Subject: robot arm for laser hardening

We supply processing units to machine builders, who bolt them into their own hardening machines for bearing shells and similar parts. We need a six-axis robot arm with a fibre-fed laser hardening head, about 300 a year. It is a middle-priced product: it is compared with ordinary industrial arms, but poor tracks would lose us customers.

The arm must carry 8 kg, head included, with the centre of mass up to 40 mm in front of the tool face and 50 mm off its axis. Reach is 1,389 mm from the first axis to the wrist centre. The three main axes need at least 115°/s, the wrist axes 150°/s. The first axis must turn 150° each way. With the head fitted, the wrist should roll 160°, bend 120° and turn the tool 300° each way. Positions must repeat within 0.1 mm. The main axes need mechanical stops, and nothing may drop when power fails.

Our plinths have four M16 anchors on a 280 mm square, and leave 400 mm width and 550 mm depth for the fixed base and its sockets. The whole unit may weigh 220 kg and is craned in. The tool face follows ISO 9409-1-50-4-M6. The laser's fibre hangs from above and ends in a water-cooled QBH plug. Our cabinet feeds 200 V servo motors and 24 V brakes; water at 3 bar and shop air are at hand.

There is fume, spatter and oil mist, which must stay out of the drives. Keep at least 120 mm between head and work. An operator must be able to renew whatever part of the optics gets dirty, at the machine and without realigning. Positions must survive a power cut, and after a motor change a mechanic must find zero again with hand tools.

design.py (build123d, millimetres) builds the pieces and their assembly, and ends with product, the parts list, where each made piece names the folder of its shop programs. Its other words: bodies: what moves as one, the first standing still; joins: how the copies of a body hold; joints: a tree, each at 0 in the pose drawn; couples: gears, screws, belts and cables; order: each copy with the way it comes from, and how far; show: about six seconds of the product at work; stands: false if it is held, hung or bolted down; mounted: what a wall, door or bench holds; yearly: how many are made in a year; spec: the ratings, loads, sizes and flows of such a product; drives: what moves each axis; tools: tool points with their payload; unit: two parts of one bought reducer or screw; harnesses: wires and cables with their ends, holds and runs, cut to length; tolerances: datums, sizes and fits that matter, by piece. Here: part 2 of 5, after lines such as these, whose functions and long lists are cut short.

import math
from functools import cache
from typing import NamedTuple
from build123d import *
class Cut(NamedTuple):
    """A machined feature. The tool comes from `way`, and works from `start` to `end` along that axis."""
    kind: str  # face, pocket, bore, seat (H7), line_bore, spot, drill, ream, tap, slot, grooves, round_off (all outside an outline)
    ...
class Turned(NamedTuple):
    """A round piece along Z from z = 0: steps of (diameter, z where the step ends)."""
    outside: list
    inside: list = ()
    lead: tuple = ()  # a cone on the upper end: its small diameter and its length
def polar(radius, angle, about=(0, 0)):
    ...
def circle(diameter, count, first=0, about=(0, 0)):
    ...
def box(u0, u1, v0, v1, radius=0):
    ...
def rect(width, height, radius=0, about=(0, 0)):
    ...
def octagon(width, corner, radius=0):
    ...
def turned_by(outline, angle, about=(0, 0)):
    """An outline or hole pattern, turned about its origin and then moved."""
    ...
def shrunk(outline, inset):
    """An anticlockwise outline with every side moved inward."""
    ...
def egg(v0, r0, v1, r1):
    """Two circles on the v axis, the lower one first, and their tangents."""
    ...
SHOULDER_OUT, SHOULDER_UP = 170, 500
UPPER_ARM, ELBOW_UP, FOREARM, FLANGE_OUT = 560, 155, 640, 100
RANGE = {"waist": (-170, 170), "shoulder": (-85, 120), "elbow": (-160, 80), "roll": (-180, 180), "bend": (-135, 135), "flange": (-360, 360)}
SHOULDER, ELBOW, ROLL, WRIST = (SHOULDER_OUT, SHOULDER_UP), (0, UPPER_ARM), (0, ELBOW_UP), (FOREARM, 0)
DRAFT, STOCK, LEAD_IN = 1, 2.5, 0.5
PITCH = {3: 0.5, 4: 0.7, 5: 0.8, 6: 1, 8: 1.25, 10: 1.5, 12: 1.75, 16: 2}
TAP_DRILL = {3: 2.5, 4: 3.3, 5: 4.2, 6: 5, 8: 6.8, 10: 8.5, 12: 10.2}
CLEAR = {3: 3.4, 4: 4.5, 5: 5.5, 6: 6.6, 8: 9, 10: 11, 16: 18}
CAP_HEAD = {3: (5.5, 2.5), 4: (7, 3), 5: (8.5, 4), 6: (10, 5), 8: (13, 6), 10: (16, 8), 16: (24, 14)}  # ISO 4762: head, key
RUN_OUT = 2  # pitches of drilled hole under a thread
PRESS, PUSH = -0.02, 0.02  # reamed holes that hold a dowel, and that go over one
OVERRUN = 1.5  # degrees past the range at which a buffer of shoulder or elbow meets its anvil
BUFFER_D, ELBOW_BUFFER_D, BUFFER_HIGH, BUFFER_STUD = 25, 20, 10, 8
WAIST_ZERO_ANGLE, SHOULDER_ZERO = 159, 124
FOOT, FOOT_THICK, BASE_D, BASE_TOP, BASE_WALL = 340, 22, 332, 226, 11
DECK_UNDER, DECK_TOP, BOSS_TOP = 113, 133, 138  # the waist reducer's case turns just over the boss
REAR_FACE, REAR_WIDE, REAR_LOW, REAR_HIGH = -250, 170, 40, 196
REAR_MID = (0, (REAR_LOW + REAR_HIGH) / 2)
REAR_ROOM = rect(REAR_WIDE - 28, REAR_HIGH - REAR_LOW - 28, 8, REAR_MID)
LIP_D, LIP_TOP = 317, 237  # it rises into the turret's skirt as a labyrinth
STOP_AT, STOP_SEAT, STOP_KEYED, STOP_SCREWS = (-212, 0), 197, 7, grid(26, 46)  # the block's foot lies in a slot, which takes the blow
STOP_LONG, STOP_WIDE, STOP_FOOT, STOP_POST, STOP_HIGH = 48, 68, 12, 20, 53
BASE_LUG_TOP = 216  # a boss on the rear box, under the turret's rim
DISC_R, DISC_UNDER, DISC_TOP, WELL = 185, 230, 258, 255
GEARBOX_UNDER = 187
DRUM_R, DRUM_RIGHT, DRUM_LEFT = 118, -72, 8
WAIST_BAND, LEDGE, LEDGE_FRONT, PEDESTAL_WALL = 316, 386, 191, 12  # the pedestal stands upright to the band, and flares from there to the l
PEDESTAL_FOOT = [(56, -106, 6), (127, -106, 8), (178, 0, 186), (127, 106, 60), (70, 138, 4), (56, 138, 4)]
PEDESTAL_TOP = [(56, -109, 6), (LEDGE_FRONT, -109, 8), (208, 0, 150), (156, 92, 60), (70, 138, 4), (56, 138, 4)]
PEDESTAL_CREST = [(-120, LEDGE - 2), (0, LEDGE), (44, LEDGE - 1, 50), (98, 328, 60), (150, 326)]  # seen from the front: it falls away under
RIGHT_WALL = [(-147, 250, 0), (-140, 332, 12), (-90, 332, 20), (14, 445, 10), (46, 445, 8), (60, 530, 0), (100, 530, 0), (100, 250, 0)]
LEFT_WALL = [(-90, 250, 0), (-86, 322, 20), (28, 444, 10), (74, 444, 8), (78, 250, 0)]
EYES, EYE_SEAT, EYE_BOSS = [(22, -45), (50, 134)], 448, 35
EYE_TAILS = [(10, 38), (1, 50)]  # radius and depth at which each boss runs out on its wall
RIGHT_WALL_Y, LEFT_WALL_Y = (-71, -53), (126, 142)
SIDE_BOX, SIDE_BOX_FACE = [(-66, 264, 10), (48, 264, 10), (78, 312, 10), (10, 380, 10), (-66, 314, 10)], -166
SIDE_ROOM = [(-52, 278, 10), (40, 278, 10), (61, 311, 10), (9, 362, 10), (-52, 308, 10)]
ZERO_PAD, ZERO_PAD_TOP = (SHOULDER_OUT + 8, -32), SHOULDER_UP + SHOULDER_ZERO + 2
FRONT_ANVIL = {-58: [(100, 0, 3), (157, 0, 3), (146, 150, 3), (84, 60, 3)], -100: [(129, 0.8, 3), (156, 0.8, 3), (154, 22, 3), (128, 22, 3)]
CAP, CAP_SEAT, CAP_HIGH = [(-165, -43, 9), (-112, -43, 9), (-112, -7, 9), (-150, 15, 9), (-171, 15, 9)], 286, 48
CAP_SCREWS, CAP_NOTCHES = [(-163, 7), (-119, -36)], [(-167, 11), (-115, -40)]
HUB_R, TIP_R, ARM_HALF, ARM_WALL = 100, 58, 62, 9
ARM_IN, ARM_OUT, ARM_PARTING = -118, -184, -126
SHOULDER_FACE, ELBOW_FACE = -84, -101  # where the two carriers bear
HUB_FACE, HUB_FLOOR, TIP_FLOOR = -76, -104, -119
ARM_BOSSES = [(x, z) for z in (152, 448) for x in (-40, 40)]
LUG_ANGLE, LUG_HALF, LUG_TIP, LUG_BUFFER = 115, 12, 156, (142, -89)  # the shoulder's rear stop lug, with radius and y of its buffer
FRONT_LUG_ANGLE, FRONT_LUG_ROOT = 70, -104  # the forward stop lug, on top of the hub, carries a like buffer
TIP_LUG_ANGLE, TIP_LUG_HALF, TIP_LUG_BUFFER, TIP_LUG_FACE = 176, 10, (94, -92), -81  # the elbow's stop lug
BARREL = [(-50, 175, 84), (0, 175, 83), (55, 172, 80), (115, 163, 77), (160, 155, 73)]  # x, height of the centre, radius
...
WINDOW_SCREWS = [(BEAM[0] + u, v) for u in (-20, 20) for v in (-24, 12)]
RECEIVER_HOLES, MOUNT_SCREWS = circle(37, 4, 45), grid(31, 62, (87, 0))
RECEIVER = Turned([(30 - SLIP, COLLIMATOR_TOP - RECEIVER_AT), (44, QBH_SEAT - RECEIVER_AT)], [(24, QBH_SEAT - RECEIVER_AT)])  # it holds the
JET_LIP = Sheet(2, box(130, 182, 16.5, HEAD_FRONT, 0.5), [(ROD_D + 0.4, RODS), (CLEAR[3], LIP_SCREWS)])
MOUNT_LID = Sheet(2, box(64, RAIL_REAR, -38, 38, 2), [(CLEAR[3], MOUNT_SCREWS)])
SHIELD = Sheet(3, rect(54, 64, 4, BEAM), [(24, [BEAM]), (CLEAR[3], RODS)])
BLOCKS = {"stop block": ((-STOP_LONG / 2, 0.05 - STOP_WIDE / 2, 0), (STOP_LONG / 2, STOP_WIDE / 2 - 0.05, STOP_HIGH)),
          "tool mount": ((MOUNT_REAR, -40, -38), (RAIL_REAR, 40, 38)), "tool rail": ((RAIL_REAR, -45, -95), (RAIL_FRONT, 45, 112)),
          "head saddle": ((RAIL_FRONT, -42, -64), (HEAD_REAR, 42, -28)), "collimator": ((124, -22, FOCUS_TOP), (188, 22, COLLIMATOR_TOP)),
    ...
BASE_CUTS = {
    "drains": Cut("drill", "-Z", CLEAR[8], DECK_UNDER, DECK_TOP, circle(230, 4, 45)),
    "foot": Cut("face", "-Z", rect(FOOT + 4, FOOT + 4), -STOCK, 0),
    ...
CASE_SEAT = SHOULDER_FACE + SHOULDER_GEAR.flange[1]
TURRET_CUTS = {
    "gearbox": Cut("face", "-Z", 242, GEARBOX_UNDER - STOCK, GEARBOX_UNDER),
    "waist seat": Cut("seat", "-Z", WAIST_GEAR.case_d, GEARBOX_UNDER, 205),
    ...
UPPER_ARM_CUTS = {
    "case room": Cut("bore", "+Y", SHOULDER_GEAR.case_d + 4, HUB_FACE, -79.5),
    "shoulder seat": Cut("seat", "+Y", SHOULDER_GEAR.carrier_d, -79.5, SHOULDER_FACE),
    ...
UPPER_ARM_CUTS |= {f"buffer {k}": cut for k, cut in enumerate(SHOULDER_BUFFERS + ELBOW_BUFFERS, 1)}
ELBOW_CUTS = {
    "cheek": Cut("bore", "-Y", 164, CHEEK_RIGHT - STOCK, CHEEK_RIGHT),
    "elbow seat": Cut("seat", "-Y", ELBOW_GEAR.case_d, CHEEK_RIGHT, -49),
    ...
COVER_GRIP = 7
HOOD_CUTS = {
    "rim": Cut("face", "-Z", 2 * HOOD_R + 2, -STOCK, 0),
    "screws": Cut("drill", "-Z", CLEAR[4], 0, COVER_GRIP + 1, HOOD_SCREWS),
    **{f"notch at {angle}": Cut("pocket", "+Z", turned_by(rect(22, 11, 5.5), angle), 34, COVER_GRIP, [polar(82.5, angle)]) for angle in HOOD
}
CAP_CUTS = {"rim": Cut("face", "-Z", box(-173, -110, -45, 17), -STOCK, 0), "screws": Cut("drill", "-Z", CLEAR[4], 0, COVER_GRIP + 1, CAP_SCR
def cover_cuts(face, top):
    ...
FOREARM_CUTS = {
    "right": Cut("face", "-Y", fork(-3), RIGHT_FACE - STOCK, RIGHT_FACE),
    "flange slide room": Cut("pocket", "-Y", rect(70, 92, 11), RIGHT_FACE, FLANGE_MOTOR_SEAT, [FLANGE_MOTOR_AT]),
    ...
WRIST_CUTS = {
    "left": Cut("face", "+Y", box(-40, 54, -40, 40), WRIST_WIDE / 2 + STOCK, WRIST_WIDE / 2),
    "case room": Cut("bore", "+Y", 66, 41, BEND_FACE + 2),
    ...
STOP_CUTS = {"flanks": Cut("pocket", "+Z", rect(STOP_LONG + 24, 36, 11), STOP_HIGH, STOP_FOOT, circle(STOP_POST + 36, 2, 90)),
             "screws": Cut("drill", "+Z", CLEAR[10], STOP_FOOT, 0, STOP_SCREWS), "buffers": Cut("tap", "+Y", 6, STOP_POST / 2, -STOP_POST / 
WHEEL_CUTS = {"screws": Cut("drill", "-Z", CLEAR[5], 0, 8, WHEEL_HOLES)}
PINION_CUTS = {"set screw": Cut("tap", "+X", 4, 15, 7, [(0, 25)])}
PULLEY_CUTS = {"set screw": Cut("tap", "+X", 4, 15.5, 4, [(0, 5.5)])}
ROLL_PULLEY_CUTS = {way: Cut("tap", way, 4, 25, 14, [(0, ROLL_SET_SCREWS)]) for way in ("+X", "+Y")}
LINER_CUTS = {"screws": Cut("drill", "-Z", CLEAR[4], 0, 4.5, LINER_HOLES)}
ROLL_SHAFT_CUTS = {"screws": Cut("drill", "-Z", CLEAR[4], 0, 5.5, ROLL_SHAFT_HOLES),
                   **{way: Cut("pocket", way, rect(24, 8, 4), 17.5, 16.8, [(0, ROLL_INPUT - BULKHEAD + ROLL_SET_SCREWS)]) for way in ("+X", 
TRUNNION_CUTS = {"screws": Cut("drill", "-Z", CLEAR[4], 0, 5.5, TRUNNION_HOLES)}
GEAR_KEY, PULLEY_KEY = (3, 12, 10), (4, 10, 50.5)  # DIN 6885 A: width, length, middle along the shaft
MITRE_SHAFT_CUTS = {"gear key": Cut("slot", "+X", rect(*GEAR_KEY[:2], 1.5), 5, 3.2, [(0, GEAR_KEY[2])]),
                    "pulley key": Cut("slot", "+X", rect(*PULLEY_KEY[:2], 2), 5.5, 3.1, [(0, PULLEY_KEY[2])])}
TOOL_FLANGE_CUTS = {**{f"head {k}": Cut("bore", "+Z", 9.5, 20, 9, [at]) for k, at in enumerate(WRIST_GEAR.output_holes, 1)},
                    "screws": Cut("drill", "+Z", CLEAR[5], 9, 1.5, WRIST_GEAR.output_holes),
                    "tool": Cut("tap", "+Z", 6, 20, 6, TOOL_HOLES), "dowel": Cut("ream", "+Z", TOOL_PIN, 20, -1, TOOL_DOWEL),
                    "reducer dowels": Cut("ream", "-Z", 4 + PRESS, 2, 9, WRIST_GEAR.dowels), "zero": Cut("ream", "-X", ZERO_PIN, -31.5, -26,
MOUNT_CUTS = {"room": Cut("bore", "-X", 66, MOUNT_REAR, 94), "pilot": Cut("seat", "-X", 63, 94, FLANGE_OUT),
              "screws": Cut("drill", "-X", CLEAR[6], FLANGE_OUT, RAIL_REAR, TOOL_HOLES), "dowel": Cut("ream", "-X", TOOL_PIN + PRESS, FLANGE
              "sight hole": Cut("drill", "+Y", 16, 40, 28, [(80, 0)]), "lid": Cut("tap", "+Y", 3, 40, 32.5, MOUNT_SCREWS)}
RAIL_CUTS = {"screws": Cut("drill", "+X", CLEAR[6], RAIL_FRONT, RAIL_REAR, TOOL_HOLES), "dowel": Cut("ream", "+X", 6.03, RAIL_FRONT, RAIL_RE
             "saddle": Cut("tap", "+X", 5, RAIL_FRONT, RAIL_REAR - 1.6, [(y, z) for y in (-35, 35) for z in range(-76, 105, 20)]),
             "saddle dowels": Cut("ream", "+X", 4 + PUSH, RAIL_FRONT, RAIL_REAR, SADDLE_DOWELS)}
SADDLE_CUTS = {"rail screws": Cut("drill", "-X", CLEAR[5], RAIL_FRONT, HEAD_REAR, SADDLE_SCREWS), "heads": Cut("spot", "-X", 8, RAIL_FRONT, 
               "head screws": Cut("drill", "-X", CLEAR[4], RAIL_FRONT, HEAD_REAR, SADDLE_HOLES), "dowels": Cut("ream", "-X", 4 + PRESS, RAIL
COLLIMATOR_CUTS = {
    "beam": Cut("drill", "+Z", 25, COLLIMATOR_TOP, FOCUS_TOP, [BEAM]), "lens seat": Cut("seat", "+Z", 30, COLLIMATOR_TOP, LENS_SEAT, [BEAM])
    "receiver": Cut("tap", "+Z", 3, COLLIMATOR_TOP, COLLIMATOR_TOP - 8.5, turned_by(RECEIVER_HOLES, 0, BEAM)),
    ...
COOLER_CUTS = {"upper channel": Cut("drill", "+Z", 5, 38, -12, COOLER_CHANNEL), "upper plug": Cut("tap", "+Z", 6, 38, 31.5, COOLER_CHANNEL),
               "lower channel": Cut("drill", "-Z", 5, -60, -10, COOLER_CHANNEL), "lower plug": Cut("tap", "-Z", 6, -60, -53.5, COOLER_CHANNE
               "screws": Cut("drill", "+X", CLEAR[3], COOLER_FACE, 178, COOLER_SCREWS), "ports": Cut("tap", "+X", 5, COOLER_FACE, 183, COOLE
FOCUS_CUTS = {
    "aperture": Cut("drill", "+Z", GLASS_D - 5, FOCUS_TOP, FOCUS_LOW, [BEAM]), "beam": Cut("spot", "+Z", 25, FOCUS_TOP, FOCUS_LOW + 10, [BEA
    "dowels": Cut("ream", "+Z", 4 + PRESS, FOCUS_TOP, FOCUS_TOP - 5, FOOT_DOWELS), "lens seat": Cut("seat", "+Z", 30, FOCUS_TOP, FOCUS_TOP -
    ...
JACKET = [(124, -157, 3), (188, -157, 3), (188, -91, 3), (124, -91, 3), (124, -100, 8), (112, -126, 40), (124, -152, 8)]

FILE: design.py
WINDOW_CUTS = {"beam": Cut("drill", "+Z", 25, FOCUS_LOW, WINDOW_LOW, [BEAM]), "drawer slot": Cut("pocket", "+Z", rect(DRAWER_WIDE, 60, 4.5), FOCUS_LOW, DRAWER_FLOOR, [(BEAM[0], 9)]),
               "dowels": Cut("ream", "+Z", 4 + PUSH, FOCUS_LOW, FOCUS_LOW - 6, WINDOW_DOWELS),
               "screws": Cut("drill", "-Z", CLEAR[4], WINDOW_LOW, FOCUS_LOW, WINDOW_SCREWS), "heads": Cut("spot", "-Z", 8, WINDOW_LOW, FOCUS_LOW - 8, WINDOW_SCREWS),
               "rods": Cut("ream", "-Z", ROD_D + 0.03, WINDOW_LOW, FOCUS_LOW, RODS), "clamps": Cut("tap", "+Y", 4, HEAD_FRONT, 25, [(x, -170) for x, _ in RODS]),
               "drawer": Cut("tap", "+Y", 4, HEAD_FRONT, HEAD_FRONT - 10.5, DRAWER_SCREWS)}
DRAWER_CUTS = {"beam": Cut("drill", "+Z", GLASS_D - 4, FOCUS_LOW - 0.1, WINDOW_LOW + 1, [BEAM]), "glass seat": Cut("seat", "+Z", GLASS_D, FOCUS_LOW - 0.1, GLASS_SEAT, [BEAM]),
               "screws": Cut("drill", "+Y", CLEAR[4], HEAD_FRONT + DRAWER_FRONT, HEAD_FRONT - 1, DRAWER_SCREWS),
               "underside": Cut("pocket", "-Z", box(-24, 24, -26, HEAD_FRONT, 7), WINDOW_LOW + 1, DRAWER_FLOOR, [BEAM])}
JET_CUTS = {"rods": Cut("ream", "+Z", ROD_D + 0.03, JET_TOP, JET_LOW, RODS), "air": Cut("tap", "+Z", 5, JET_TOP, JET_TOP - 14, [(BEAM[0], 21.5)]),
            "clamps": Cut("tap", "+Y", 4, HEAD_FRONT, 25, [(x, JET_LOW + 5) for x, _ in RODS]),
            "plenum": Cut("pocket", "-Z", rect(SLIT_WIDE, 6, 2.9), JET_LOW, JET_LOW + 9, [(BEAM[0], 21.5)]),
            "slit": Cut("pocket", "-Z", rect(SLIT_WIDE, 11, 2.9), JET_LOW, JET_LOW + SLIT_GAP, [(BEAM[0], 19)]), "lip": Cut("tap", "-Z", 3, JET_LOW, JET_LOW + 7.5, LIP_SCREWS)}
RECEIVER_CUTS = {"screws": Cut("drill", "+Z", CLEAR[3], RECEIVER.outside[1][1], RECEIVER.outside[0][1] - 0.5, RECEIVER_HOLES)}
ROD_CUTS = {"shield": Cut("tap", "-Z", 3, 0, 7.5)}
JACKET_COVER = Sheet(6, JACKET, [], [Cut("drill", "+Z", CLEAR[4], 6, 0, JACKET_SCREWS), Cut("tap", "-Z", 5, 0, 8, JACKET_PORTS), Cut("tap", "-Z", 4, 0, 8, [JACKET_AT])])
SOCKETS = {"M23 6": (26, 22, 12), "M17 6": (20, 16, 10), "M12 8": (14, 11, 9), "Micro-Fit 2x4": (rect(16, 10), rect(13.3, 7.3), 6), "Micro-Fit 2x3": (rect(13, 10), rect(10.3, 7.3), 6)}
USER_SOCKET, AIR_UNION = (16, 24, 14, 16), (12, 16, 14, 6)  # thread, across flats, height, bore
O_RINGS = [21, 26, 44, 45, *(m.pilot for m in (WAIST_MOTOR, SHOULDER_MOTOR, ELBOW_MOTOR)), *(d for g in (WAIST_GEAR, SHOULDER_GEAR, ELBOW_GEAR) for d in (g.case_d - 3.2, g.carrier_d - 7.6))]


# ---------------------------------------------------------------- sketches and features
def spot(axis, at, level):
    """The point at (u, v) on the plane square to the axis: X takes (y, z), Y takes (x, z), Z takes (x, y)."""
    u, v = at[:2]
    return Vector({"X": (level, u, v), "Y": (u, level, v), "Z": (u, v, level)}[axis[-1]])


def toward(way):
    return spot(way, (0, 0), -1 if way[0] == "-" else 1)


def corners(outline):
    """For each corner: where its arc starts, its middle, where it ends, and its radius (negative if clockwise)."""
    found = []
    for k, corner in enumerate(outline):
        here, radius = Vector(corner[:2]), corner[2] if len(corner) > 2 else 0
        back, on = ((Vector(outline[i % len(outline)][:2]) - here).normalized() for i in (k - 1, k + 1))
        if not radius:
            found.append((here, here, here, 0))
            continue
        half = math.acos(back.dot(on)) / 2
        leg, rise = radius / math.tan(half), radius / math.sin(half) - radius
        found.append((here + back * leg, here + (back + on).normalized() * rise, here + on * leg, math.copysign(radius, on.cross(back).Z)))
    return [((a.X, a.Y), (m.X, m.Y), (b.X, b.Y), r) for a, m, b, r in found]


def sketch(axis, level, size, at=(0, 0)):
    """A circle of that diameter, or an outline with round corners, on the plane square to the axis."""
    if not isinstance(size, list):
        plane = Plane(spot(axis, at, level), x_dir=spot(axis, polar(1, 263), 0), z_dir=toward(axis[-1]))
        return Face(Wire.make_circle(size / 2, plane))
    bends = [[spot(axis, (p[0] + at[0], p[1] + at[1]), level) for p in c[:3]] for c in corners(size)]
    edges = []
    for before, (start, middle, end) in zip(bends[-1:] + bends, bends):
        if (start - before[2]).length > 1e-6:
            edges.append(Edge.make_line(before[2], start))
        if (end - start).length > 1e-6:
            edges.append(Edge.make_three_point_arc(start, middle, end))
    return Face(Wire(edges))


def rim(part, axis, level):
    """The edges that lie in one plane."""
    return [e for e in part.edges() if all(abs((e @ t).dot(toward(axis[-1])) - level) < 1e-4 for t in (0, 0.4, 1))]


def pad(axis, size, start, end, at=((0, 0),), parting=None, lean=DRAFT, edge=(0, 0), mode=Mode.ADD):
    """Extrudes a sketch from start to end, drafted away from the parting, with an edge radius at either end."""
    root = start if parting is None else parting
    face = sketch(axis, root, size)
    with BuildPart(mode=Mode.PRIVATE) as lump:
        for level in {start, end} - {root}:
            way = toward(axis[-1]) * math.copysign(1, level - root)
            prism = Solid.extrude(face, way * abs(level - root))
            walls = [f for f in prism.faces() if parting is not None and abs(f.normal_at().dot(way)) < 0.01]
            add(prism.draft(walls, Plane(face.center(), z_dir=way), lean) if walls else prism)
        for level, radius in zip((start, end), edge):
            if radius:
                fillet(rim(lump.part, axis, level), radius)
    lumps = [Pos(spot(axis, centre, 0)) * lump.part for centre in at]
    if mode != Mode.PRIVATE:
        add(lumps, mode=mode)
    return lumps[0]


def hollow(axis, size, start, end, at=((0, 0),), **shape):
    pad(axis, size, start, end, at, mode=Mode.SUBTRACT, **shape)


def spin(axis, profile, at=(0, 0), mode=Mode.ADD):
    """Revolves a profile of (radius, level, corner radius) about the axis through `at`."""
    plane = Plane(spot(axis, at, 0), x_dir=spot(axis, polar(1, 263), 0), z_dir=toward(axis[-1]))
    return revolve(plane * sketch("Y", 0, profile), Axis(plane.origin, plane.z_dir), mode=mode)


def blend(builder, radius):
    """Rounds the seam that the last feature left."""
    fillet(builder.edges(Select.NEW), radius)


def drilled_to(cut):
    """Where the full diameter of a tapping drill ends."""
    return cut.end + math.copysign(RUN_OUT * PITCH[cut.size], cut.end - cut.start)


def reaming_drill(d):
    return round(d - 0.2, 1) if d < 13 else math.floor(2 * d - 0.4) / 2


def machine(cuts):
    """Takes the machined features off the piece in hand."""
    removed = []
    for cut in cuts:
        down = math.copysign(1, cut.end - cut.start)
        with BuildPart(mode=Mode.PRIVATE) as chips:
            if cut.kind == "tap":
                r, core, floor = cut.size / 2, TAP_DRILL[cut.size] / 2, drilled_to(cut)
                spin(cut.way, [(0, cut.start), (r, cut.start), (r, cut.end), (core, cut.end), (core, floor), (0, floor + down * core * math.tan(math.radians(20)))])
            elif cut.kind == "ream":
                r, core, reamed, floor = cut.size / 2, reaming_drill(cut.size) / 2, cut.end + down * 0.8, cut.end + down * 1.5
                spin(cut.way, [(0, cut.start), (r, cut.start), (r, reamed), (core, reamed), (core, floor), (0, floor + down * core * math.tan(math.radians(20)))])
            elif cut.kind == "seat":
                r = cut.size / 2
                spin(cut.way, [(0, cut.start), (r + LEAD_IN, cut.start), (r, cut.start + down * LEAD_IN), (r, cut.end), (0, cut.end)])
            elif cut.kind == "round_off":
                pad(cut.way, 600, cut.start, cut.end)
                hollow(cut.way, cut.size, cut.start, cut.end)
            else:
                pad(cut.way, cut.size, cut.start, cut.end)
        removed += [Rot(*cut.tilt).inverse() * Pos(spot(cut.way, p, 0)) * chips.part for p in cut.at]
    if removed:
        add(removed, mode=Mode.SUBTRACT)


def stepped(steps, sign, lead=()):
    """The (radius, z) line of a turned outside (sign 1) or bore (-1), with its proud edges chamfered."""
    line, start = [], 0
    for k, (d, end) in enumerate(steps):
        for z, other, way in ((start, k - 1, 1), (end, k + 1, -1)):
            drop = sign * (d - steps[other][0]) / 2 if 0 <= other < len(steps) else 1
            edge = 0.3 if min(drop, end - start) >= 1 and not is_groove(steps, other) else 0
            line += [(d / 2 - sign * edge, z), (d / 2, z + way * edge)][::way] if edge else [(d / 2, z)]
        start = end
    return [*line[:-2], (d / 2, end - lead[1]), (lead[0] / 2, end)] if lead else line


def is_groove(steps, k):
    return 0 < k < len(steps) - 1 and steps[k][1] - steps[k - 1][1] < 3 and steps[k - 1][0] == steps[k + 1][0]


def turn(shape):
    bore = stepped(shape.inside, -1) if shape.inside else [(0, 0), (0, shape.outside[-1][1])]
    spin("Z", stepped(shape.outside, 1, shape.lead) + bore[::-1])


# ---------------------------------------------------------------- the links' outer bodies, with machining stock
def anvil(outline, side, gap, angle, about=(0, 0)):
    """An outline of (radius, depth behind the face), laid against the buffer of a lug that stands at that angle; side -1 is clockwise of the lug."""
    return turned_by([(u, side * (gap + BUFFER_HIGH + v), r) for u, v, r in outline[::side]], angle + side * OVERRUN, about)


@cache
def base_skin():
    with BuildPart() as skin:
        pad("Z", BASE_D, FOOT_THICK, BASE_TOP, parting=FOOT_THICK, edge=(0, 3))
        pad("X", rect(REAR_WIDE, REAR_HIGH - REAR_LOW, 10, REAR_MID), REAR_FACE - STOCK, -100)
        blend(skin, 8)
        pad("Z", rect(FOOT, FOOT, 26), -STOCK, FOOT_THICK, parting=FOOT_THICK)
        pad("Z", rect(STOP_LONG + 12, STOP_WIDE + 28, 6), REAR_HIGH - 2, STOP_SEAT + STOP_KEYED, [STOP_AT], parting=REAR_HIGH - 2)
        pad("Z", LIP_D, BASE_TOP, LIP_TOP, parting=BASE_TOP)
        pad("Z", turned_by(box(157, 187, -8, 8, 6), WAIST_ZERO_ANGLE), REAR_HIGH - 4, BASE_LUG_TOP, parting=REAR_HIGH - 4, edge=(0, 2))  # boss for zeroing the waist
    return skin.part


def pedestal(inset=0, floor=250):
    """The turret's front, from the disc to just over the ledge."""
    levels = ((floor, PEDESTAL_FOOT), (WAIST_BAND, PEDESTAL_FOOT), (LEDGE + 4, PEDESTAL_TOP))
    with BuildPart() as body:
        loft([sketch("Z", z, shrunk(outline, inset)) for z, outline in levels], ruled=True)
    return body.part


@cache
def turret_skin():
    with BuildPart() as upright:
        add(pedestal())
        pad("X", [(-120, 240), *PEDESTAL_CREST, (150, 240)], 0, 260, mode=Mode.INTERSECT)
        blend(upright, 3)
        pad("Y", [(58, 340, 0), (160, 340, 0), (190, 380, 60), (244, 409, 0), (170, 500, 0), (58, 490, 0)], DRUM_RIGHT + 2, DRUM_LEFT - 2, parting=DRUM_LEFT - 2)
        pad("Y", 2 * DRUM_R, DRUM_RIGHT, DRUM_LEFT + STOCK, [SHOULDER], parting=DRUM_LEFT + STOCK, edge=(4, 7))
    with BuildPart() as skin:
        spin("Z", [(0, GEARBOX_UNDER - STOCK), (118, GEARBOX_UNDER - STOCK), (121, 241, 6), (162, 241, 5), (166, DISC_UNDER), (DISC_R, DISC_UNDER),
                   (DISC_R - 1, 243, 5), (174, 246, 3), (172, DISC_TOP - 2.5, 2), (36, DISC_TOP), (0, DISC_TOP)])
        add(upright.part)
        blend(skin, 6)
        for outline, span in ((RIGHT_WALL, RIGHT_WALL_Y), (LEFT_WALL, LEFT_WALL_Y)):
            pad("Y", outline, *span, edge=(3, 3))
            blend(skin, 6)
        pad("X", [(0, 300), (134, 300), (134, 440), (100, 440, 15), (70, 412, 20), (0, 412)], 56, 68, edge=(3, 3))
        pad("Z", [(-156, 24, 4), (-108, 108, 40), (-80, 129, 5), (-84, 147, 5), (-148, 98, 130), (-168, 24, 4)], 250, 310, edge=(0, 3))
        blend(skin, 4)
        pad("Z", CAP, 250, CAP_SEAT + STOCK)
        pad("Z", box(-150, -114, -60, -36), 250, CAP_SEAT - 4)
        pad("Y", SIDE_BOX, SIDE_BOX_FACE - STOCK, -60, parting=SIDE_BOX_FACE - STOCK, lean=-DRAFT)
        pad("Y", box(-54, 40, 246, 270), SIDE_BOX_FACE + 4, -60, parting=-60)  # the side box stands on the disc
        pad("Y", box(-17, 17, SHOULDER_UP + 105, ZERO_PAD_TOP + STOCK), 0, -65, [(ZERO_PAD[0], 0)], parting=0)
        blend(skin, 2)
        pad("Y", [(150, 296), (150, 244), (180, 244), (180, 231), (188, 231), (192, 222, 3), (220, 222, 4), (220, 256, 14)], -13, 13, parting=0)  # waist stop lug
        for at, (tail, deep) in zip(EYES, EYE_TAILS):
            spin("Z", [(0, EYE_SEAT - deep), (tail, EYE_SEAT - deep), (EYE_BOSS / 2, EYE_SEAT - 28, 20), (EYE_BOSS / 2, EYE_SEAT + STOCK), (0, EYE_SEAT + STOCK)], at)
        pad("Y", anvil([(128, 0, 2), (156, 0, 2), (156, 78, 2), (118, 74, 2)], 1, LUG_HALF - 0.5, LUG_ANGLE - RANGE["shoulder"][0], SHOULDER), -102, -60, parting=-60)  # the shoulder's rear anvil
        loft([sketch("Y", y, anvil(outline, -1, LUG_HALF - 1, FRONT_LUG_ANGLE - RANGE["shoulder"][1], SHOULDER)) for y, outline in FRONT_ANVIL.items()], ruled=True)
    return skin.part


def arm_plan(inset=0):
    """The upper arm seen along its axes."""
    low, top = egg(0, HUB_R - inset, 170, ARM_HALF - inset - 1.5), egg(170, ARM_HALF - inset, UPPER_ARM, TIP_R - inset)
    waist = (ARM_HALF - inset - 1.5) / math.cos(math.asin((HUB_R - ARM_HALF + 1.5) / 170))
    return [*low[:2], (waist, 170, 400), (top[2][0] + 0.1, *top[2][1:]), (top[3][0] - 0.1, *top[3][1:]), (-waist, 170, 400)]


@cache
def upper_arm_skin():
    side = [(-86, -120), (-86, 82, 40), (ARM_IN, 128, 90), (ARM_IN, 462, 120), (-104, 506, 60), (-104, 640),
            (-130, 640), (ARM_OUT, 474, 60), (ARM_OUT, 128, 60), (-146, 14, 150), (-140, -120)]
    with BuildPart() as skin:
        pad("Y", arm_plan(), -200, -70, parting=ARM_PARTING)
        pad("X", side, -120, 120, mode=Mode.INTERSECT)
        blend(skin, 6)
        pad("Y", 216, -93, HUB_FACE, edge=(5, 2))
        blend(skin, 6)
        pad("Y", 113, -112, ELBOW_FACE + 3.5, [ELBOW], parting=-112)
        pad("Y", 26, ARM_OUT + 4, ARM_OUT - 2, ARM_BOSSES, parting=ARM_OUT + 4, lean=10, edge=(0, 1))
        blend(skin, 6)
        pad("Y", turned_by(box(98, LUG_TIP, -LUG_HALF, LUG_HALF, 2), LUG_ANGLE), ARM_PARTING, HUB_FACE, edge=(0, 1))
        pad("Y", turned_by([(98, -LUG_HALF, 2), (LUG_TIP, -LUG_HALF, 2), (LUG_TIP, 8, 4), (98, 32, 2)], FRONT_LUG_ANGLE), FRONT_LUG_ROOT, HUB_FACE, edge=(1, 1))
        pad("Y", box(-12, 12, 100, SHOULDER_ZERO + 14, 4), ARM_PARTING, HUB_FACE, edge=(0, 2))  # lug for zeroing the shoulder
        pad("Y", turned_by([(42, -24, 3), (84, -TIP_LUG_HALF + 1, 3), (84, TIP_LUG_HALF - 1, 3), (42, 24, 3)], TIP_LUG_ANGLE, ELBOW), ARM_PARTING, -102, edge=(0, 2))
        pad("Y", turned_by(box(81.5, 106, -TIP_LUG_HALF, TIP_LUG_HALF, 2), TIP_LUG_ANGLE, ELBOW), ARM_PARTING, TIP_LUG_FACE, edge=(0, 1))
    return skin.part


def barrel(inset=0):
    with BuildPart() as tube:
        loft([sketch("X", x, 2 * (r - inset), (0, z)) for x, z, r in BARREL])
    return tube.part


@cache
def elbow_skin():
    with BuildPart() as accessory_pad:
        top, (rear, front) = PAD_TOP + STOCK, PAD_BAR
        pad("Y", [(rear - 8, 200), (PAD_FRONT + 2, 200), (PAD_FRONT, top - 1, 5), (front, PAD_BAR_TOP + 2, 10), (rear, PAD_BAR_TOP + 2, 3)], -60, 60, parting=0)
        pad("X", [(-PAD_HALF - 14, 200), (PAD_HALF + 14, 200), (PAD_HALF - 4, 260), (4 - PAD_HALF, 260)], 30, 170, mode=Mode.INTERSECT)
    with BuildPart() as skin:
        add(barrel())
        pad("X", 2 * HOOD_R - 2, BARREL_REAR - STOCK, BARREL_REAR, [HOOD_AT])
        pad("X", RING_D + 2, 156, BARREL_FRONT + STOCK, [ROLL], edge=(1, 0))
        pad("Y", ELBOW_PLATE, CHEEK_RIGHT - STOCK, CHEEK_LEFT + STOCK, parting=0, edge=(4, 3))
        blend(skin, 3)
        pad("Y", box(*JUNCTION, 10), 0, JUNCTION_FACE - STOCK, parting=0)
        blend(skin, 3)
        add(accessory_pad.part)
        blend(skin, 4)
        for side, limit in zip((-1, 1), RANGE["elbow"]):
            pad("Y", anvil(ELBOW_ANVIL, side, TIP_LUG_HALF - 0.5, TIP_LUG_ANGLE + limit), ELBOW_ANVIL_ROOT, ELBOW_ANVIL_FACE, parting=ELBOW_ANVIL_ROOT, edge=(0, 1))
        pad("Y", 12, -60, SMALL_BOSS_FACE, [SMALL_BOSS], parting=-60, edge=(0, 2))
        pad("X", box(-122, -40, 178, 200, 9), 130, 141, edge=(0, 1))
    return skin.part


def hood_profile(inset=0):
    return [(0, -STOCK), (HOOD_R - inset, -STOCK), (HOOD_R - inset - 0.3, 5, 20), (HOOD_END_R - inset * 0.6, HOOD_DEEP - inset, 8 - inset), (0, HOOD_DEEP - inset)]


@cache
def hood_skin():
    with BuildPart() as skin:
        spin("Z", hood_profile())
    return skin.part


@cache
def forearm_skin():
    with BuildPart() as skin:
        pad("Y", fork(-1), RIGHT_FACE - STOCK, LEFT_FACE + STOCK, parting=0)
        spin("X", [(0, RING_REAR - STOCK), (RING_D / 2, RING_REAR - STOCK), (RING_D / 2, RING_FRONT, 4), (NECK_D / 2, RING_FRONT, 2), (NECK_D / 2, 258, 80), (48, 318), (0, 318)])
        blend(skin, 6)
        ribs = [(186, -42), (290, -42), (330, -48), (330, 48), (290, 42), (186, 42)]
        pad("Y", ribs, -5, 5, edge=(3, 3))
        pad("Z", ribs, -5, 5, edge=(3, 3))
    return skin.part


def both_sides(half):
    """A line of (size, y), mirrored about y = 0."""
    return [(size, -y) for size, y in half[:0:-1]] + half


@cache
def wrist_skin():
    side = WRIST_STEPS[-1][1]
    with BuildPart() as skin:
        spin("Y", [(0, -side), *both_sides(WRIST_STEPS), (0, side)])
        pad("X", [(y, way * half) for way in (1, -1) for half, y in both_sides(WRIST_NOSE)[::way]], 0, WRIST_FRONT + STOCK)
    return skin.part


@cache
def cap_skin():
    with BuildPart() as skin:
        pad("Z", CAP, -STOCK, CAP_HIGH, parting=-STOCK, edge=(0, 4))
        hollow("Z", rect(17, 17, 4.5), COVER_GRIP, CAP_HIGH + 1, CAP_NOTCHES, parting=COVER_GRIP, lean=-DRAFT)
    return skin.part


@cache
def cover_skin(face, top):
    root = face - math.copysign(STOCK, top)
    with BuildPart() as skin:
        pad("Y", fork(0.5), root, top, parting=root, lean=9 if top > 0 else 20, edge=(0, 8))
    return skin.part


# ---------------------------------------------------------------- the rooms that the cores leave
@cache
def base_room():
    inner = BASE_D / 2 - BASE_WALL
    with BuildPart() as room:
        spin("Z", [(0, -10), (142, -10), (142, FOOT_THICK), (inner, FOOT_THICK + 10, 8), (inner - 1.5, DECK_UNDER + 1, 8), (84, DECK_UNDER + 1), (82, DECK_UNDER - STOCK),
                   (20, DECK_UNDER - STOCK), (20, DECK_TOP + STOCK), (72, DECK_TOP + STOCK), (72, BOSS_TOP + STOCK), (86, BOSS_TOP + STOCK, 2), (90, DECK_TOP - 6, 6),
                   (inner - 2, DECK_TOP - 6, 8), (inner - 3.5, LIP_TOP + 5), (0, LIP_TOP + 5)])
        pad("X", REAR_ROOM, REAR_FACE - 10, -104)
    return room.part


@cache
def turret_room():
    with BuildPart() as under_ledge:  # under the shoulder motor it is open to the sky
        add(pedestal(PEDESTAL_WALL, DISC_TOP + 1))
        pad("X", [(-120, 250), (124, 250), (124, 400), (24, 400), (24, LEDGE - 14, 4), (-120, LEDGE - 14)], 70, 260, mode=Mode.INTERSECT)
    with BuildPart() as room:
        spin("Z", [(0, 175), (88.5, 175), (88.5, 202.5), (79, 202.5), (79, SUN_BEARING_AT, 3), (27, SUN_BEARING_AT), (27, 262), (0, 262)])
        pad("Z", 48, 208, 262, [WAIST_MOTOR_AT])
        spin("Y", [(0, -80), (94.5, -80), (94.5, CASE_SEAT - STOCK), (77.5, CASE_SEAT - STOCK), (77.5, -14.5), (26, -14.5), (26, 20), (0, 20)], SHOULDER)
        pad("Y", SIDE_ROOM, SIDE_BOX_FACE - 10, -120)
        pad("Y", [(-52, 278, 10), (40, 278, 10), (43, 324, 10), (9, 360, 10), (-52, 308, 10)], -120, RIGHT_WALL_Y[0])
        pad("Y", box(-34, 34, 284, 336, 10), -80, -45)  # cable window
        add(under_ledge.part)
        pad("X", box(-46, 34, DISC_TOP + 1, 356, 14), 45, 90)
        pad("Y", [(80, 350, 0), (158, 350, 0), (176, 388, 8), (141, 392, 60), (98, 414, 60), (72, 448, 6)], -54, -10, edge=(4, 4))
        pad("Z", box(-154, -128, -34, -6, 8), 236, CAP_SEAT + 10)  # sight hole into the base, under the cap
    return room.part


@cache
def upper_arm_room():
    floor = [(HUB_FLOOR - STOCK, -120), (HUB_FLOOR - STOCK, 92, 30), (ARM_IN - ARM_WALL, 122, 40), (ARM_IN - ARM_WALL, 470, 40), (TIP_FLOOR - STOCK, 490, 40), (TIP_FLOOR - STOCK, 640)]
    roof = [(-124, 640), (ARM_OUT + ARM_WALL, 472, 50), (ARM_OUT + ARM_WALL, 130, 50), (-136, 16), (-131, -120)]
    with BuildPart() as tunnel:
        pad("Y", [(-78, 24), (78, 24), (76, 60, 40), (52, 170, 300), (49, 500, 10), (36, 520), (-36, 520), (-49, 500, 10), (-52, 170, 300), (-76, 60, 40)], -200, -90)
        pad("X", [(-80, -120), (-80, 640), *roof], -120, 120, mode=Mode.INTERSECT)
    with BuildPart() as room:
        add(tunnel.part)
        pad("Y", egg(0, HUB_R - 12, 100, 36), -200, -90)
        pad("Y", egg(500, 36, UPPER_ARM, TIP_R - 9), -200, -90)
        pad("X", [*floor, (-210, 640), (-210, -120)], -120, 120, mode=Mode.INTERSECT)
    return room.part


@cache
def elbow_room():
    with BuildPart() as room:
        add(barrel(BARREL_WALL))
        pad("Y", [(BULKHEAD + 12, 60), (120, 60), (120, PAD_TOP - 17), (100, PAD_TOP - 17), (PAD_REAR + 6, PAD_TOP - 7), (PAD_REAR - 6, PAD_TOP - 6, 3), (PAD_REAR - 7, 280), (BULKHEAD + 12, 280)], -100, 100, mode=Mode.INTERSECT)
        pad("X", [(-67, 89, 6), (-14, 89, 6), (-14, 150), (-67, 150)], BULKHEAD + 14, 70, edge=(4, 4))  # cores out the corner between cheek and barrel
        spin("X", [(0, -45), (19, -45), (19, 100), (43.5, 100), (43.5, 140.5), (52.5, 140.5), (52.5, 180), (0, 180)], ROLL)
        pad("X", 131, -60, BULKHEAD - STOCK, [HOOD_AT])
        pad("Y", JUNCTION_ROOM, JUNCTION_FACE - 10, -84)
        pad("Y", box(63, 114, 108, 194, 12), -90, -40)
        spin("Y", [(0, -85), (62.5, -85), (62.5, -14, 5), (22, -14), (22, 12), (0, 12)])
        pad("Y", [(-87, -64, 8), (-63, -79, 14), (45, -79, 8), (79, -38, 24), (85, 43, 40), (114, 80, 6), (-66, 78, 10), (-91, 28, 16)], -50, -13, edge=(4, 4))
    return room.part

@cache
def forearm_room():
    with BuildPart() as room:
        spin("X", [(0, 160), (10, 160), (6.5, ROLL_LINER_END - 2), (6.5, ROLL_LINER_END + 6), (24, ROLL_LINER_END + 6, 5), (24, 260, 60), (38, 312), (0, 312)])
        pad("Y", [(296, -45, 40), (FORK_ROOT - 7, -45, 8), (FORK_ROOT - 7, 45, 8), (296, 45, 40)], FLANGE_MOTOR_SEAT + 10, BEND_MOTOR_SEAT - 10, edge=(4, 4))
        pad("Y", [(301, -33, 30), (FORK_ROOT - 11, -33, 6), (FORK_ROOT - 11, 33, 6), (301, 33, 30)], RIGHT_FACE - 10, LEFT_FACE + 10)
        pad("Z", box(FORK_ROOT, 720, -FORK_GAP / 2, FORK_GAP / 2, 5), -60, 60)
        hollow("Z", rect(10, 7, 3), -FORK_R, FORK_R, [TIE_BAR])
    return room.part


@cache
def wrist_room():
    with BuildPart() as room:
        spin("Y", [(0, -60), (26.5, -60), (26.5, TRUNNION_FACE - STOCK), (16.5, TRUNNION_FACE - STOCK), (16.5, BEND_FLOOR - STOCK, 3), (0, BEND_FLOOR - STOCK)])
        pad("X", 30, 0, WRIST_FRONT + 10)
    return room.part


@cache
def hood_room():
    with BuildPart() as room:
        spin("Z", hood_profile(COVER_WALL))
        hollow("Z", 17, 40, -STOCK, HOOD_SCREWS, parting=40)
    return room.part


@cache
def cap_room():
    with BuildPart() as room:
        pad("Z", shrunk(CAP, COVER_WALL), -STOCK, CAP_HIGH - COVER_WALL, parting=-STOCK, lean=2 * DRAFT, edge=(0, 3))
        hollow("Z", rect(17 + 2 * COVER_WALL, 17 + 2 * COVER_WALL, 8), -STOCK, CAP_HIGH, CAP_NOTCHES, parting=-STOCK, lean=-2 * DRAFT)
    return room.part


@cache
def cover_room(face, top):
    out = math.copysign(1, top)
    with BuildPart() as room:
        pad("Y", [(x, z, r - 1) for x, z, r in fork(0.5 + COVER_WALL)], face - out * STOCK, top - out * COVER_WALL, parting=face - out * STOCK, lean=9 if top > 0 else 20, edge=(0, 4))
        hollow("Y", 18, top, face - out * STOCK, COVER_SCREWS, parting=top, lean=2)
        if face == RIGHT_FACE:
            hollow("Y", ZERO_BOSS, top, face - out * STOCK, FORK_ZERO, parting=top, lean=2)
    return room.part


# ---------------------------------------------------------------- castings
def casting(skin, room, cuts):
    with BuildPart() as piece:
        add(skin)
        add(room, mode=Mode.SUBTRACT)
        machine(cuts.values())
    return piece.part


def make_base():
    return casting(base_skin(), base_room(), BASE_CUTS)


def make_turret():
    return casting(turret_skin(), turret_room(), TURRET_CUTS)


def make_upper_arm():
    return casting(upper_arm_skin(), upper_arm_room(), UPPER_ARM_CUTS)


def make_elbow_housing():
    return casting(elbow_skin(), elbow_room(), ELBOW_CUTS)


def make_hood():
    return casting(hood_skin(), hood_room(), HOOD_CUTS)


def make_forearm():
    return casting(forearm_skin(), forearm_room(), FOREARM_CUTS)


def make_wrist_body():
    return casting(wrist_skin(), wrist_room(), WRIST_CUTS)


def make_turret_cap():
    return casting(cap_skin(), cap_room(), CAP_CUTS)


def make_left_cover():
    return casting(cover_skin(LEFT_FACE, LEFT_COVER), cover_room(LEFT_FACE, LEFT_COVER), cover_cuts(LEFT_FACE, LEFT_COVER))


def make_right_cover():
    return casting(cover_skin(RIGHT_FACE, RIGHT_COVER), cover_room(RIGHT_FACE, RIGHT_COVER), cover_cuts(RIGHT_FACE, RIGHT_COVER))


# ---------------------------------------------------------------- milled pieces
def milled(block, cuts):
    (x0, y0, z0), (x1, y1, z1) = BLOCKS[block]
    with BuildPart() as piece:
        pad("Z", box(x0, x1, y0, y1), z0, z1)
        machine(cuts.values())
    return piece.part


def make_stop_block():
    return milled("stop block", STOP_CUTS)


def make_tool_mount():
    return milled("tool mount", MOUNT_CUTS)


def make_tool_rail():
    return milled("tool rail", RAIL_CUTS)


def make_head_saddle():
    return milled("head saddle", SADDLE_CUTS)


def make_collimator():
    return milled("collimator", COLLIMATOR_CUTS)


def make_cooler():
    return milled("cooler", COOLER_CUTS)


def make_focus_block():
    return milled("focus block", FOCUS_CUTS)


def make_window_holder():
    return milled("window holder", WINDOW_CUTS)


def make_glass_drawer():
    return milled("glass drawer", DRAWER_CUTS)


def make_cross_jet():
    return milled("cross jet", JET_CUTS)


# ---------------------------------------------------------------- turned pieces, gears and pulleys
def turned(shape, cuts=None):
    with BuildPart() as piece:
        turn(shape)
        machine(cuts.values() if cuts else [])
    return piece.part


def make_waist_liner():
    return turned(WAIST_LINER, LINER_CUTS)


def make_roll_shaft():
    return turned(ROLL_SHAFT, ROLL_SHAFT_CUTS)


def make_roll_liner():
    return ring(ROLL_LINER_D, ROLL_LINER_D - 2 * ROLL_LINER_WALL, 0, ROLL_LINER_LONG)


def make_trunnion():
    return turned(TRUNNION, TRUNNION_CUTS)


def make_mitre_shaft():
    return turned(MITRE_SHAFT, MITRE_SHAFT_CUTS)


def make_tool_flange():
    return turned(TOOL_FLANGE, TOOL_FLANGE_CUTS)


def make_fibre_receiver():
    return turned(RECEIVER, RECEIVER_CUTS)


def make_jet_rod():
    return plate(Sheet(ROD_LONG, ROD_D, [], list(ROD_CUTS.values())))


def key_top(shaft, width):
    """How far a parallel key stands from its shaft's axis."""
    return shaft / 2 + 0.4 * width


def keyway(shaft, width, start, end):
    hollow("Z", box(0, key_top(shaft, width) + 0.2, -width / 2, width / 2), start, end)


def fitted_key(shaft, width, start, end):
    pad("X", box(-width / 2, width / 2, start, end, width / 2), 0, key_top(shaft, width))


def flank(module, teeth, radii):
    """Half the angle that a 20 degree involute tooth spans at each radius."""
    pitch_r, pressure = module * teeth / 2, math.radians(20)
    rolls = [math.acos(min(pitch_r * math.cos(pressure) / r, 1)) for r in radii]
    return [math.degrees((math.pi * module / 2 - BACKLASH) / (2 * pitch_r) + math.tan(pressure) - pressure - math.tan(a) + a) for a in rolls]


def spur_teeth(module, teeth, start, end):
    """Cuts the tooth gaps; a tooth stands on +X."""
    pitch_r, step = module * teeth / 2, 360 / teeth
    root, tip = pitch_r - 1.25 * module, pitch_r + module + 0.2
    foot = max(root + 0.1, pitch_r * math.cos(math.radians(20)))
    radii = [root, foot, foot + 0.4 * (tip - foot), tip]
    sides = [[polar(r, step / 2 + way * (step / 2 - a)) for r, a in zip(radii, flank(module, teeth, radii))] for way in (-1, 1)]
    with BuildSketch(Plane.XY.offset(start), mode=Mode.PRIVATE) as gap:
        with BuildLine():
            Polyline(sides[0][1], sides[0][0], sides[1][0], sides[1][1])
            Polyline(sides[0][3], polar(tip + 1, step / 2), sides[1][3])
            for side in sides:
                ThreePointArc(*side[1:])
        make_face()
    one = extrude(gap.sketch, end - start, dir=(0, 0, 1), mode=Mode.PRIVATE)
    with PolarLocations(0, teeth):
        add(one, mode=Mode.SUBTRACT)


def make_waist_wheel():
    with BuildPart() as wheel:
        turn(WHEEL)
        machine(WHEEL_CUTS.values())
        spur_teeth(WAIST_MODULE, WHEEL_TEETH, 0, WHEEL.outside[0][1])
    return wheel.part


def make_waist_pinion():
    with BuildPart() as pinion:
        turn(PINION)
        keyway(WAIST_MOTOR.shaft, WAIST_MOTOR.key, 0, PINION.outside[-1][1])
        machine(PINION_CUTS.values())
        spur_teeth(WAIST_MODULE, PINION_TEETH, 0, PINION.outside[0][1])
    return pinion.part


def belt_grooves(teeth, start, end):
    floor = pulley_d(teeth) / 2 - GROOVE_DEEP
    one = pad("Z", box(floor, floor + 8, -GROOVE_D / 2, GROOVE_D / 2, GROOVE_D / 2), start, end, mode=Mode.PRIVATE)
    with PolarLocations(0, teeth):
        add(one, mode=Mode.SUBTRACT)


def make_pulley():
    with BuildPart() as pulley:
        turn(PULLEY)
        keyway(WRIST_MOTOR.shaft, WRIST_MOTOR.key, 0, PULLEY_LONG)
        belt_grooves(SMALL_TEETH, PULLEY.outside[0][1], PULLEY.outside[1][1])
        machine(PULLEY_CUTS.values())
    return pulley.part


def make_roll_pulley():
    with BuildPart() as pulley:
        turn(ROLL_PULLEY)
        belt_grooves(ROLL_TEETH, ROLL_PULLEY.outside[2][1], ROLL_PULLEY.outside[3][1])
        machine(ROLL_PULLEY_CUTS.values())
    return pulley.part


# ---------------------------------------------------------------- sheet, profile and board
def plate(sheet):
    with BuildPart() as piece:
        pad("Z", sheet.outline, 0, sheet.thick)
        for size, places in sheet.openings:
            hollow("Z", size, 0, sheet.thick, places)
        machine(sheet.cuts)
    return piece.part


def make_connector_plate():
    return plate(CONNECTOR_PLATE)


def make_side_cover():
    return plate(SIDE_COVER)


def make_junction_cover():
    return plate(JUNCTION_COVER)


def make_motor_slide():
    return plate(MOTOR_SLIDE)


def make_post_foot():
    return plate(POST_FOOT)


def make_mount_lid():
    return plate(MOUNT_LID)


def make_jacket_cover():
    return plate(JACKET_COVER)


def make_spatter_shield():
    return plate(SHIELD)


def make_jet_lip():
    return plate(JET_LIP)


def make_plate_gasket():
    return plate(PLATE_GASKET)


def make_side_gasket():
    return plate(SIDE_GASKET)


def make_junction_gasket():
    return plate(JUNCTION_GASKET)


def make_hood_gasket():
    return plate(HOOD_GASKET)


def make_cover_gasket():
    return plate(COVER_GASKET)


def make_encoder_board():
    return plate(Sheet(BOARD_THICK, rect(*BOARD), [(3.2, BOARD_HOLES), *((2.64, turned_by(HOLDER_PEGS, 0, at)) for at in CELL_HOLDERS)]))


def make_cable_bracket():
    """A Z of sheet: the foot lies on z = 0 toward +X, and the harness is tied to the tongue."""
    wide, narrow = (w / 2 for w in BRACKET_WIDE)
    t = BRACKET_THICK
    with BuildPart() as bracket:
        pad("Y", [(BRACKET_FOOT, 0), (BRACKET_FOOT, t), (t, t, t), (t, BRACKET_HIGH, 2 * t), (-BRACKET_TONGUE, BRACKET_HIGH),
                  (-BRACKET_TONGUE, BRACKET_HIGH - t), (0, BRACKET_HIGH - t, t), (0, 0, 2 * t)], -wide, wide)
        for y in (-wide, narrow):
            hollow("Z", box(*BRACKET_NECK, y, y + wide - narrow), 10, BRACKET_HIGH)
        hollow("Z", CLEAR[5], 0, t, BRACKET_HOLES)
    return bracket.part


def slotted_profile(cores=((0, 0),)):
    """The outline of 20 mm aluminium profile, slot 6, round its core holes."""
    side = [(10, -9), (10, -3), (8.2, -3), (8.2, -5.5), (6.8, -5.5), (4, -2.7), (4, 2.7), (6.8, 5.5), (8.2, 5.5), (8.2, 3), (10, 3), (10, 9)]
    return [p for angle, row in ((0, cores[-1:]), (90, cores[::-1]), (180, cores[:1]), (270, cores)) for at in row for p in turned_by(side, angle, at)]


POST_CUTS = {"foot": Cut("tap", "-Z", 5, 0, 12, POST_CORES), "boom": Cut("tap", "+Z", 5, POST_LONG, POST_LONG - 13, POST_CORES)}
BOOM_HOLES = [(0, POST_AT[0] + x - BOOM_FROM) for x, _ in POST_CORES]
BOOM_CUTS = {"heads": Cut("spot", "+Y", 9, 10, BOOM_CORE, BOOM_HOLES), "screws": Cut("drill", "+Y", CLEAR[5], BOOM_CORE, -5, BOOM_HOLES)}


def make_post():
    return plate(Sheet(POST_LONG, slotted_profile(POST_CORES), [(TAP_DRILL[5], POST_CORES)], list(POST_CUTS.values())))


def make_boom():
    return plate(Sheet(BOOM_LONG, slotted_profile(), [(TAP_DRILL[5], [(0, 0)])], list(BOOM_CUTS.values())))


# ---------------------------------------------------------------- bought: motors
def ring(outer, inner, start, end):
    with BuildPart() as piece:
        spin("Z", box(inner / 2, outer / 2, start, end))
    return piece.part


def motor_rooms(m):
    """Diameter and span of the rotor, the brake and the encoder."""
    return (0.5 * m.square, -0.62 * m.length, -12), (0.7 * m.square, 5 - m.length, -0.72 * m.length), (m.cap_d - 22, 3 - m.length - m.cap, -2 - m.length)


def make_stator(m):
    corner = m.square - math.sqrt(2) * (m.screw_circle - CAP_HEAD[m.screw][0] - 2) / 2
    with BuildPart() as stator:
        pad("Z", octagon(m.square, corner, 3), -m.length, -m.flange, edge=(2, 0))
        pad("Z", m.cap_d, -m.length - m.cap, -m.length, edge=(3, 0))
        if m.square > 60:
            fins = [pad("Z", rect(7, m.square / 24), 28 - m.length, -m.flange - 6, [(m.square / 2, v * m.square / 9)], mode=Mode.PRIVATE) for v in (-1, 0, 1)]
            fins += [pad("Z", m.cap_d / 16, -m.length - m.cap, -m.length - 5, [polar(m.cap_d / 2 + 0.5, angle)], mode=Mode.PRIVATE) for angle in (7.5, 22.5, 37.5)]
            with PolarLocations(0, 8):
                add(fins, mode=Mode.SUBTRACT)
        pad("Z", octagon(m.square, 0.08 * m.square, 2), -m.flange, 0)
        pad("Z", m.pilot - SLIP, 0, 3, edge=(0, LEAD_IN))
        hollow("Z", CLEAR[m.screw], -m.flange, 0, m.holes())
        hollow("Z", m.shaft + 0.06, 3 - m.length - m.cap, 3)
        for d, start, end in motor_rooms(m):
            hollow("Z", d, start, end)
        for (x, _, z), plug in zip(m.sockets(), m.plugs):
            outside, inside, deep = SOCKETS[plug]
            pad("X", outside, x - (18 if m.square > 60 else 8), x, [(0, z)])
            hollow("X", inside, x - deep, x, [(0, z)])
            if m.square > 60:
                pad("X", inside - 6, x - deep, x - 1, [(0, z)])
        if m.square > 60:
            spin("Z", box(m.pilot / 2, m.pilot / 2 + 2.6, -1.6, 0), mode=Mode.SUBTRACT)
    return stator.part


def make_rotor(m):
    d, start, end = motor_rooms(m)[0]
    with BuildPart() as rotor:
        pad("Z", m.shaft - 0.02, 5 - m.length - m.cap, m.reach)
        pad("Z", d - 1, start + 0.1, end - 0.1)
        fitted_key(m.shaft, m.key, m.reach * 0.3, m.reach - 1)
    return rotor.part


def make_brake(m):
    d, start, end = motor_rooms(m)[1]
    return ring(d, m.shaft + 0.2, start, end)


def make_encoder(m):
    d, start, end = motor_rooms(m)[2]
    return ring(d, m.shaft + 0.2, start, end)


# ---------------------------------------------------------------- bought: reducers
def carrier_taps(g):
    return Cut("tap", "-Z", 10, 0, 19.5, g.carrier_holes)


def journal(g):
    """Inner and outer radius of a cycloidal reducer's two main bearings."""
    return min(g.carrier_d / 2 - 2, g.case_d / 2 - 15), g.case_d / 2 - 6


def posts(g):
    return [(0.9 * u, 0.9 * v) for u, v in g.carrier_holes[1::3]]


def make_cycloid_case(g):
    r, lip, race, pins, groove = (g.case_d - SLIP) / 2, g.carrier_d / 2 + 0.03, journal(g)[1], g.case_d / 2 - 8, g.flange[1] + 1.5
    with BuildPart() as case:
        spin("Z", [(lip, 6), (r, 6), (r, g.flange[0]), (g.flange_d / 2, g.flange[0]), (g.flange_d / 2, g.flange[1]), (r, g.flange[1]),
                   (r, groove), (r - 1.6, groove), (r - 1.6, groove + 2.6), (r, groove + 2.6), (r, g.length - 2 * (g.length > 60)), (race, g.length - 2 * (g.length > 60)),
                   (race, g.length - 14), (pins, g.length - 14), (pins, 20), (race, 20), (race, 10), (lip, 10)])
        hollow("Z", CLEAR[g.case_screw], *g.flange, g.case_holes)
        pad("Z", 4, 23, g.length - 17, circle(2 * pins, 40))
    return case.part


def make_cycloid_carrier(g):
    r, inner = (g.carrier_d - SLIP) / 2, journal(g)[0] - 0.03
    with BuildPart() as carrier:
        spin("Z", [(0, 0), (r - 4.1, 0), (r - 4.1, 1.6), (r - 1.5, 1.6), (r - 1.5, 0), (r, 0), (r, 9.95), (inner, 9.95), (inner, 22), (0, 22)])
        pad("Z", 18, 22, g.length - 16, posts(g))
        pad("Z", 2 * inner, g.length - 16, g.length)
        if g.gears_at < g.length:
            hollow("Z", g.crank_gear_d + 2, 0, g.gears_at + 9, g.cranks)
        else:
            hollow("Z", 72, g.length - 9, g.length)
            hollow("Z", 67, g.length - 10, g.length)
        hollow("Z", g.bore, 0, g.length)
        pad("Z", 14, min(g.gears_at, 20), max(g.length - 2, g.gears_at), g.cranks)
        pad("Z", g.crank_gear_d, g.gears_at, g.gears_at + 8, g.cranks)
        hollow("Z", 10, 0, 20, g.carrier_holes)
        hollow("Z", 8 + PUSH, 0, 11, g.dowel)
    return carrier.part


def make_cycloid_disc(g):
    lobes = [polar(g.case_d / 2 - 12.6 + 1.2 * (-1) ** k, 180 * k / 39) for k in range(78)]
    with BuildPart() as disc:
        with BuildSketch():
            with BuildLine():
                Spline(*lobes, periodic=True)
            make_face()
        extrude(amount=g.length / 2 - 20.5)
        for d, places in ((g.bore + 3, [(0, 0)]), (22, posts(g)), (16.4, g.cranks)):
            hollow("Z", d, 0, g.length, places)
    return disc.part


def make_main_bearing(g):
    return ring(2 * journal(g)[1], 2 * journal(g)[0], 0, 10)


def make_input_gear(m, reach):
    """In the motor's frame: a sleeve keyed on the shaft, and the pinion at `reach` between the crank gears."""
    with BuildPart() as gear:
        spin("Z", [(m.shaft / 2, 6), (m.shaft / 2 + 5.5, 6), (m.shaft / 2 + 5.5, m.reach + 4), (7, m.reach + 10), (7, reach - 12), (8.5, reach - 12), (8.5, reach), (0, reach), (0, m.reach), (m.shaft / 2, m.reach)])
        keyway(m.shaft, m.key, 6, m.reach)
        hollow("X", 4, 0, 20, [(0, 18)])
    return gear.part


SUN_TAPS = Cut("tap", "+Z", 5, WHEEL_AT - SUN_AT, WHEEL_AT - SUN_AT - 9, WHEEL_HOLES)


def make_centre_gear():
    with BuildPart() as gear:
        turn(Turned([(55, 9), (59, 10.5), (73, 21), (86, 30), (60 - SLIP, 48), (55, 57)], [(48, 57)]))
        hollow("Z", 5, 21, 30, WHEEL_HOLES)
    return gear.part


def output_taps(g):
    return Cut("tap", "-Z", 5, 0, g.output_depth, g.output_holes)


def rollers(g):
    """Radius and height of the crossed-roller race, and the flexspline's radius."""
    return g.output_d / 2, g.front + 6, 0.5 * min(g.output_d + 5, g.rear_d - 26 * bool(g.bore))


def race(g, size):
    r, z, _ = rollers(g)
    return [(r - size, z), (r, z - size), (r + size, z), (r, z + size)]


def make_circular_spline(g):
    r, z, cup = rollers(g)
    hub = g.bore / 2 + 5 if g.bore else 7.5
    with BuildPart() as case:
        spin("Z", [(r + 0.03, g.front), ((g.case_d - SLIP) / 2, g.front), ((g.case_d - SLIP) / 2, g.flange[1]), ((g.rear_d - SLIP) / 2, g.flange[1]), ((g.rear_d - SLIP) / 2, g.length),
                   (hub + 0.03, g.length), (hub + 0.03, g.length - 4), (cup + 0.1, g.length - 4), (cup + 0.1, g.length - 14), (cup + 2, g.length - 14), (cup + 2, z + 5), (r + 0.03, z + 5)])
        if g.flange_d > g.case_d:
            spin("Z", box(g.case_d / 2 - 1, g.flange_d / 2, *g.flange))
        spin("Z", race(g, g.roller), mode=Mode.SUBTRACT)
        hollow("Z", CLEAR[4], *g.flange, g.case_holes)
    return case.part


def make_flexspline(g):
    r, z, cup = rollers(g)
    with BuildPart() as spline:
        spin("Z", [(g.bore / 2, 0), (r - SLIP / 2, 0), (r - SLIP / 2, z + 4.5), (cup - 3, z + 4.5), (cup - 3, z + 6), (cup, z + 6), (cup, g.length - 5), (cup - 0.6, g.length - 5), (cup - 0.6, z + 7), (g.bore / 2, z + 7)])
        spin("Z", race(g, g.roller + 0.06), mode=Mode.SUBTRACT)
        hollow("Z", 5, 0, g.output_depth + 0.5, g.output_holes)
        hollow("Z", 4 + PUSH, 0, 6, g.dowels)
    return spline.part


def make_crossed_rollers(g):
    with BuildPart() as bearing:
        spin("Z", race(g, g.roller))
    return bearing.part


GENERATOR_TAPS = Cut("tap", "+Z", 4, ROLL_FACE - ROLL_INPUT, ROLL_FACE - ROLL_INPUT - 9, ROLL_SHAFT_HOLES)


def make_wave_generator(g, shoulder, shaft=0, key=0, tip=0):
    hub = g.bore + 10 if g.bore else 15
    with BuildPart() as generator:
        pad("Z", 2 * rollers(g)[2] - 1.4, g.length - 13, g.length - 4.1)
        pad("Z", hub, g.length - 13, shoulder)
        if g.bore:
            pad("Z", 56, shoulder - 9, shoulder)
            pad("Z", ROLL_PILOT - 0.01, shoulder, shoulder + 3.5, edge=(0, LEAD_IN))
            hollow("Z", 4, shoulder - 9, shoulder, ROLL_SHAFT_HOLES)
            hollow("Z", g.bore, 0, shoulder + 3.5)
        else:
            pad("Z", shaft - 0.02, shoulder, tip)
            fitted_key(shaft, key, shoulder + 1, tip - 1)
    return generator.part


def make_mitre_gear():
    """Stock straight bevel gear, 1 : 1. The pitch cone's apex is the origin, the hub points up, and a tooth stands on +X."""
    cone, root2 = MITRE_MODULE * MITRE_TEETH / math.sqrt(2), math.sqrt(2)
    heights = [h * MITRE_MODULE for h in (-1.5, -0.8, -0.4, 0, 0.5, 1)]
    angles = flank(MITRE_MODULE, MITRE_TEETH * root2, [cone + h for h in heights])
    side = [((cone + h) / root2, a * root2, (cone - h) / root2) for h, a in zip(heights, angles)]
    outline = [Vector(*polar(r, way * a), z) for way in (1, -1) for r, a, z in side[::way]]
    toe, root_r, root_z = 1 - MITRE_FACE / cone, (cone - 1.25 * MITRE_MODULE) / root2, (cone + 1.25 * MITRE_MODULE) / root2
    with BuildPart() as gear:
        ends = [Face(Wire.make_polygon([p * (f * cone * root2 / (p.X + p.Z)) for p in outline])) for f in (toe + 0.005, 0.995)]
        tooth = loft(ends, ruled=True, mode=Mode.PRIVATE)
        spin("Z", [(MITRE_BORE / 2, toe * root_z + 1), (toe * root_r - 1, toe * root_z + 1), (toe * root_r, toe * root_z), (root_r, root_z), (11, root_z + root_r - 11), (11, MITRE_BACK), (MITRE_BORE / 2, MITRE_BACK)])
        with PolarLocations(0, MITRE_TEETH):
            add(tooth)
        keyway(MITRE_BORE, GEAR_KEY[0], 0, MITRE_BACK)
        hollow("X", 4, 0, 12, [(0, 24)])
    return gear.part


def make_belt(teeth_a, teeth_b, apart):
    """Round a pulley at the origin and one on +X. The teeth are drawn on the free spans only"""
    a, b = pulley_d(teeth_a) / 2, pulley_d(teeth_b) / 2
    lean = math.degrees(math.asin((b - a) / apart))
    with BuildPart() as belt:
        pad("Z", turned_by(egg(0, a + BELT_BACK, apart, b + BELT_BACK), -90), 0, BELT_WIDE)
        hollow("Z", turned_by(egg(0, a, apart, b), -90), 0, BELT_WIDE)
        for way in (1, -1):
            span = [(s, way * (a - 0.5)) for s in range(12, int(apart) - 12, BELT_PITCH)]
            pad("Z", BELT_TOOTH, 0, BELT_WIDE, turned_by(span, way * lean))
    return belt.part
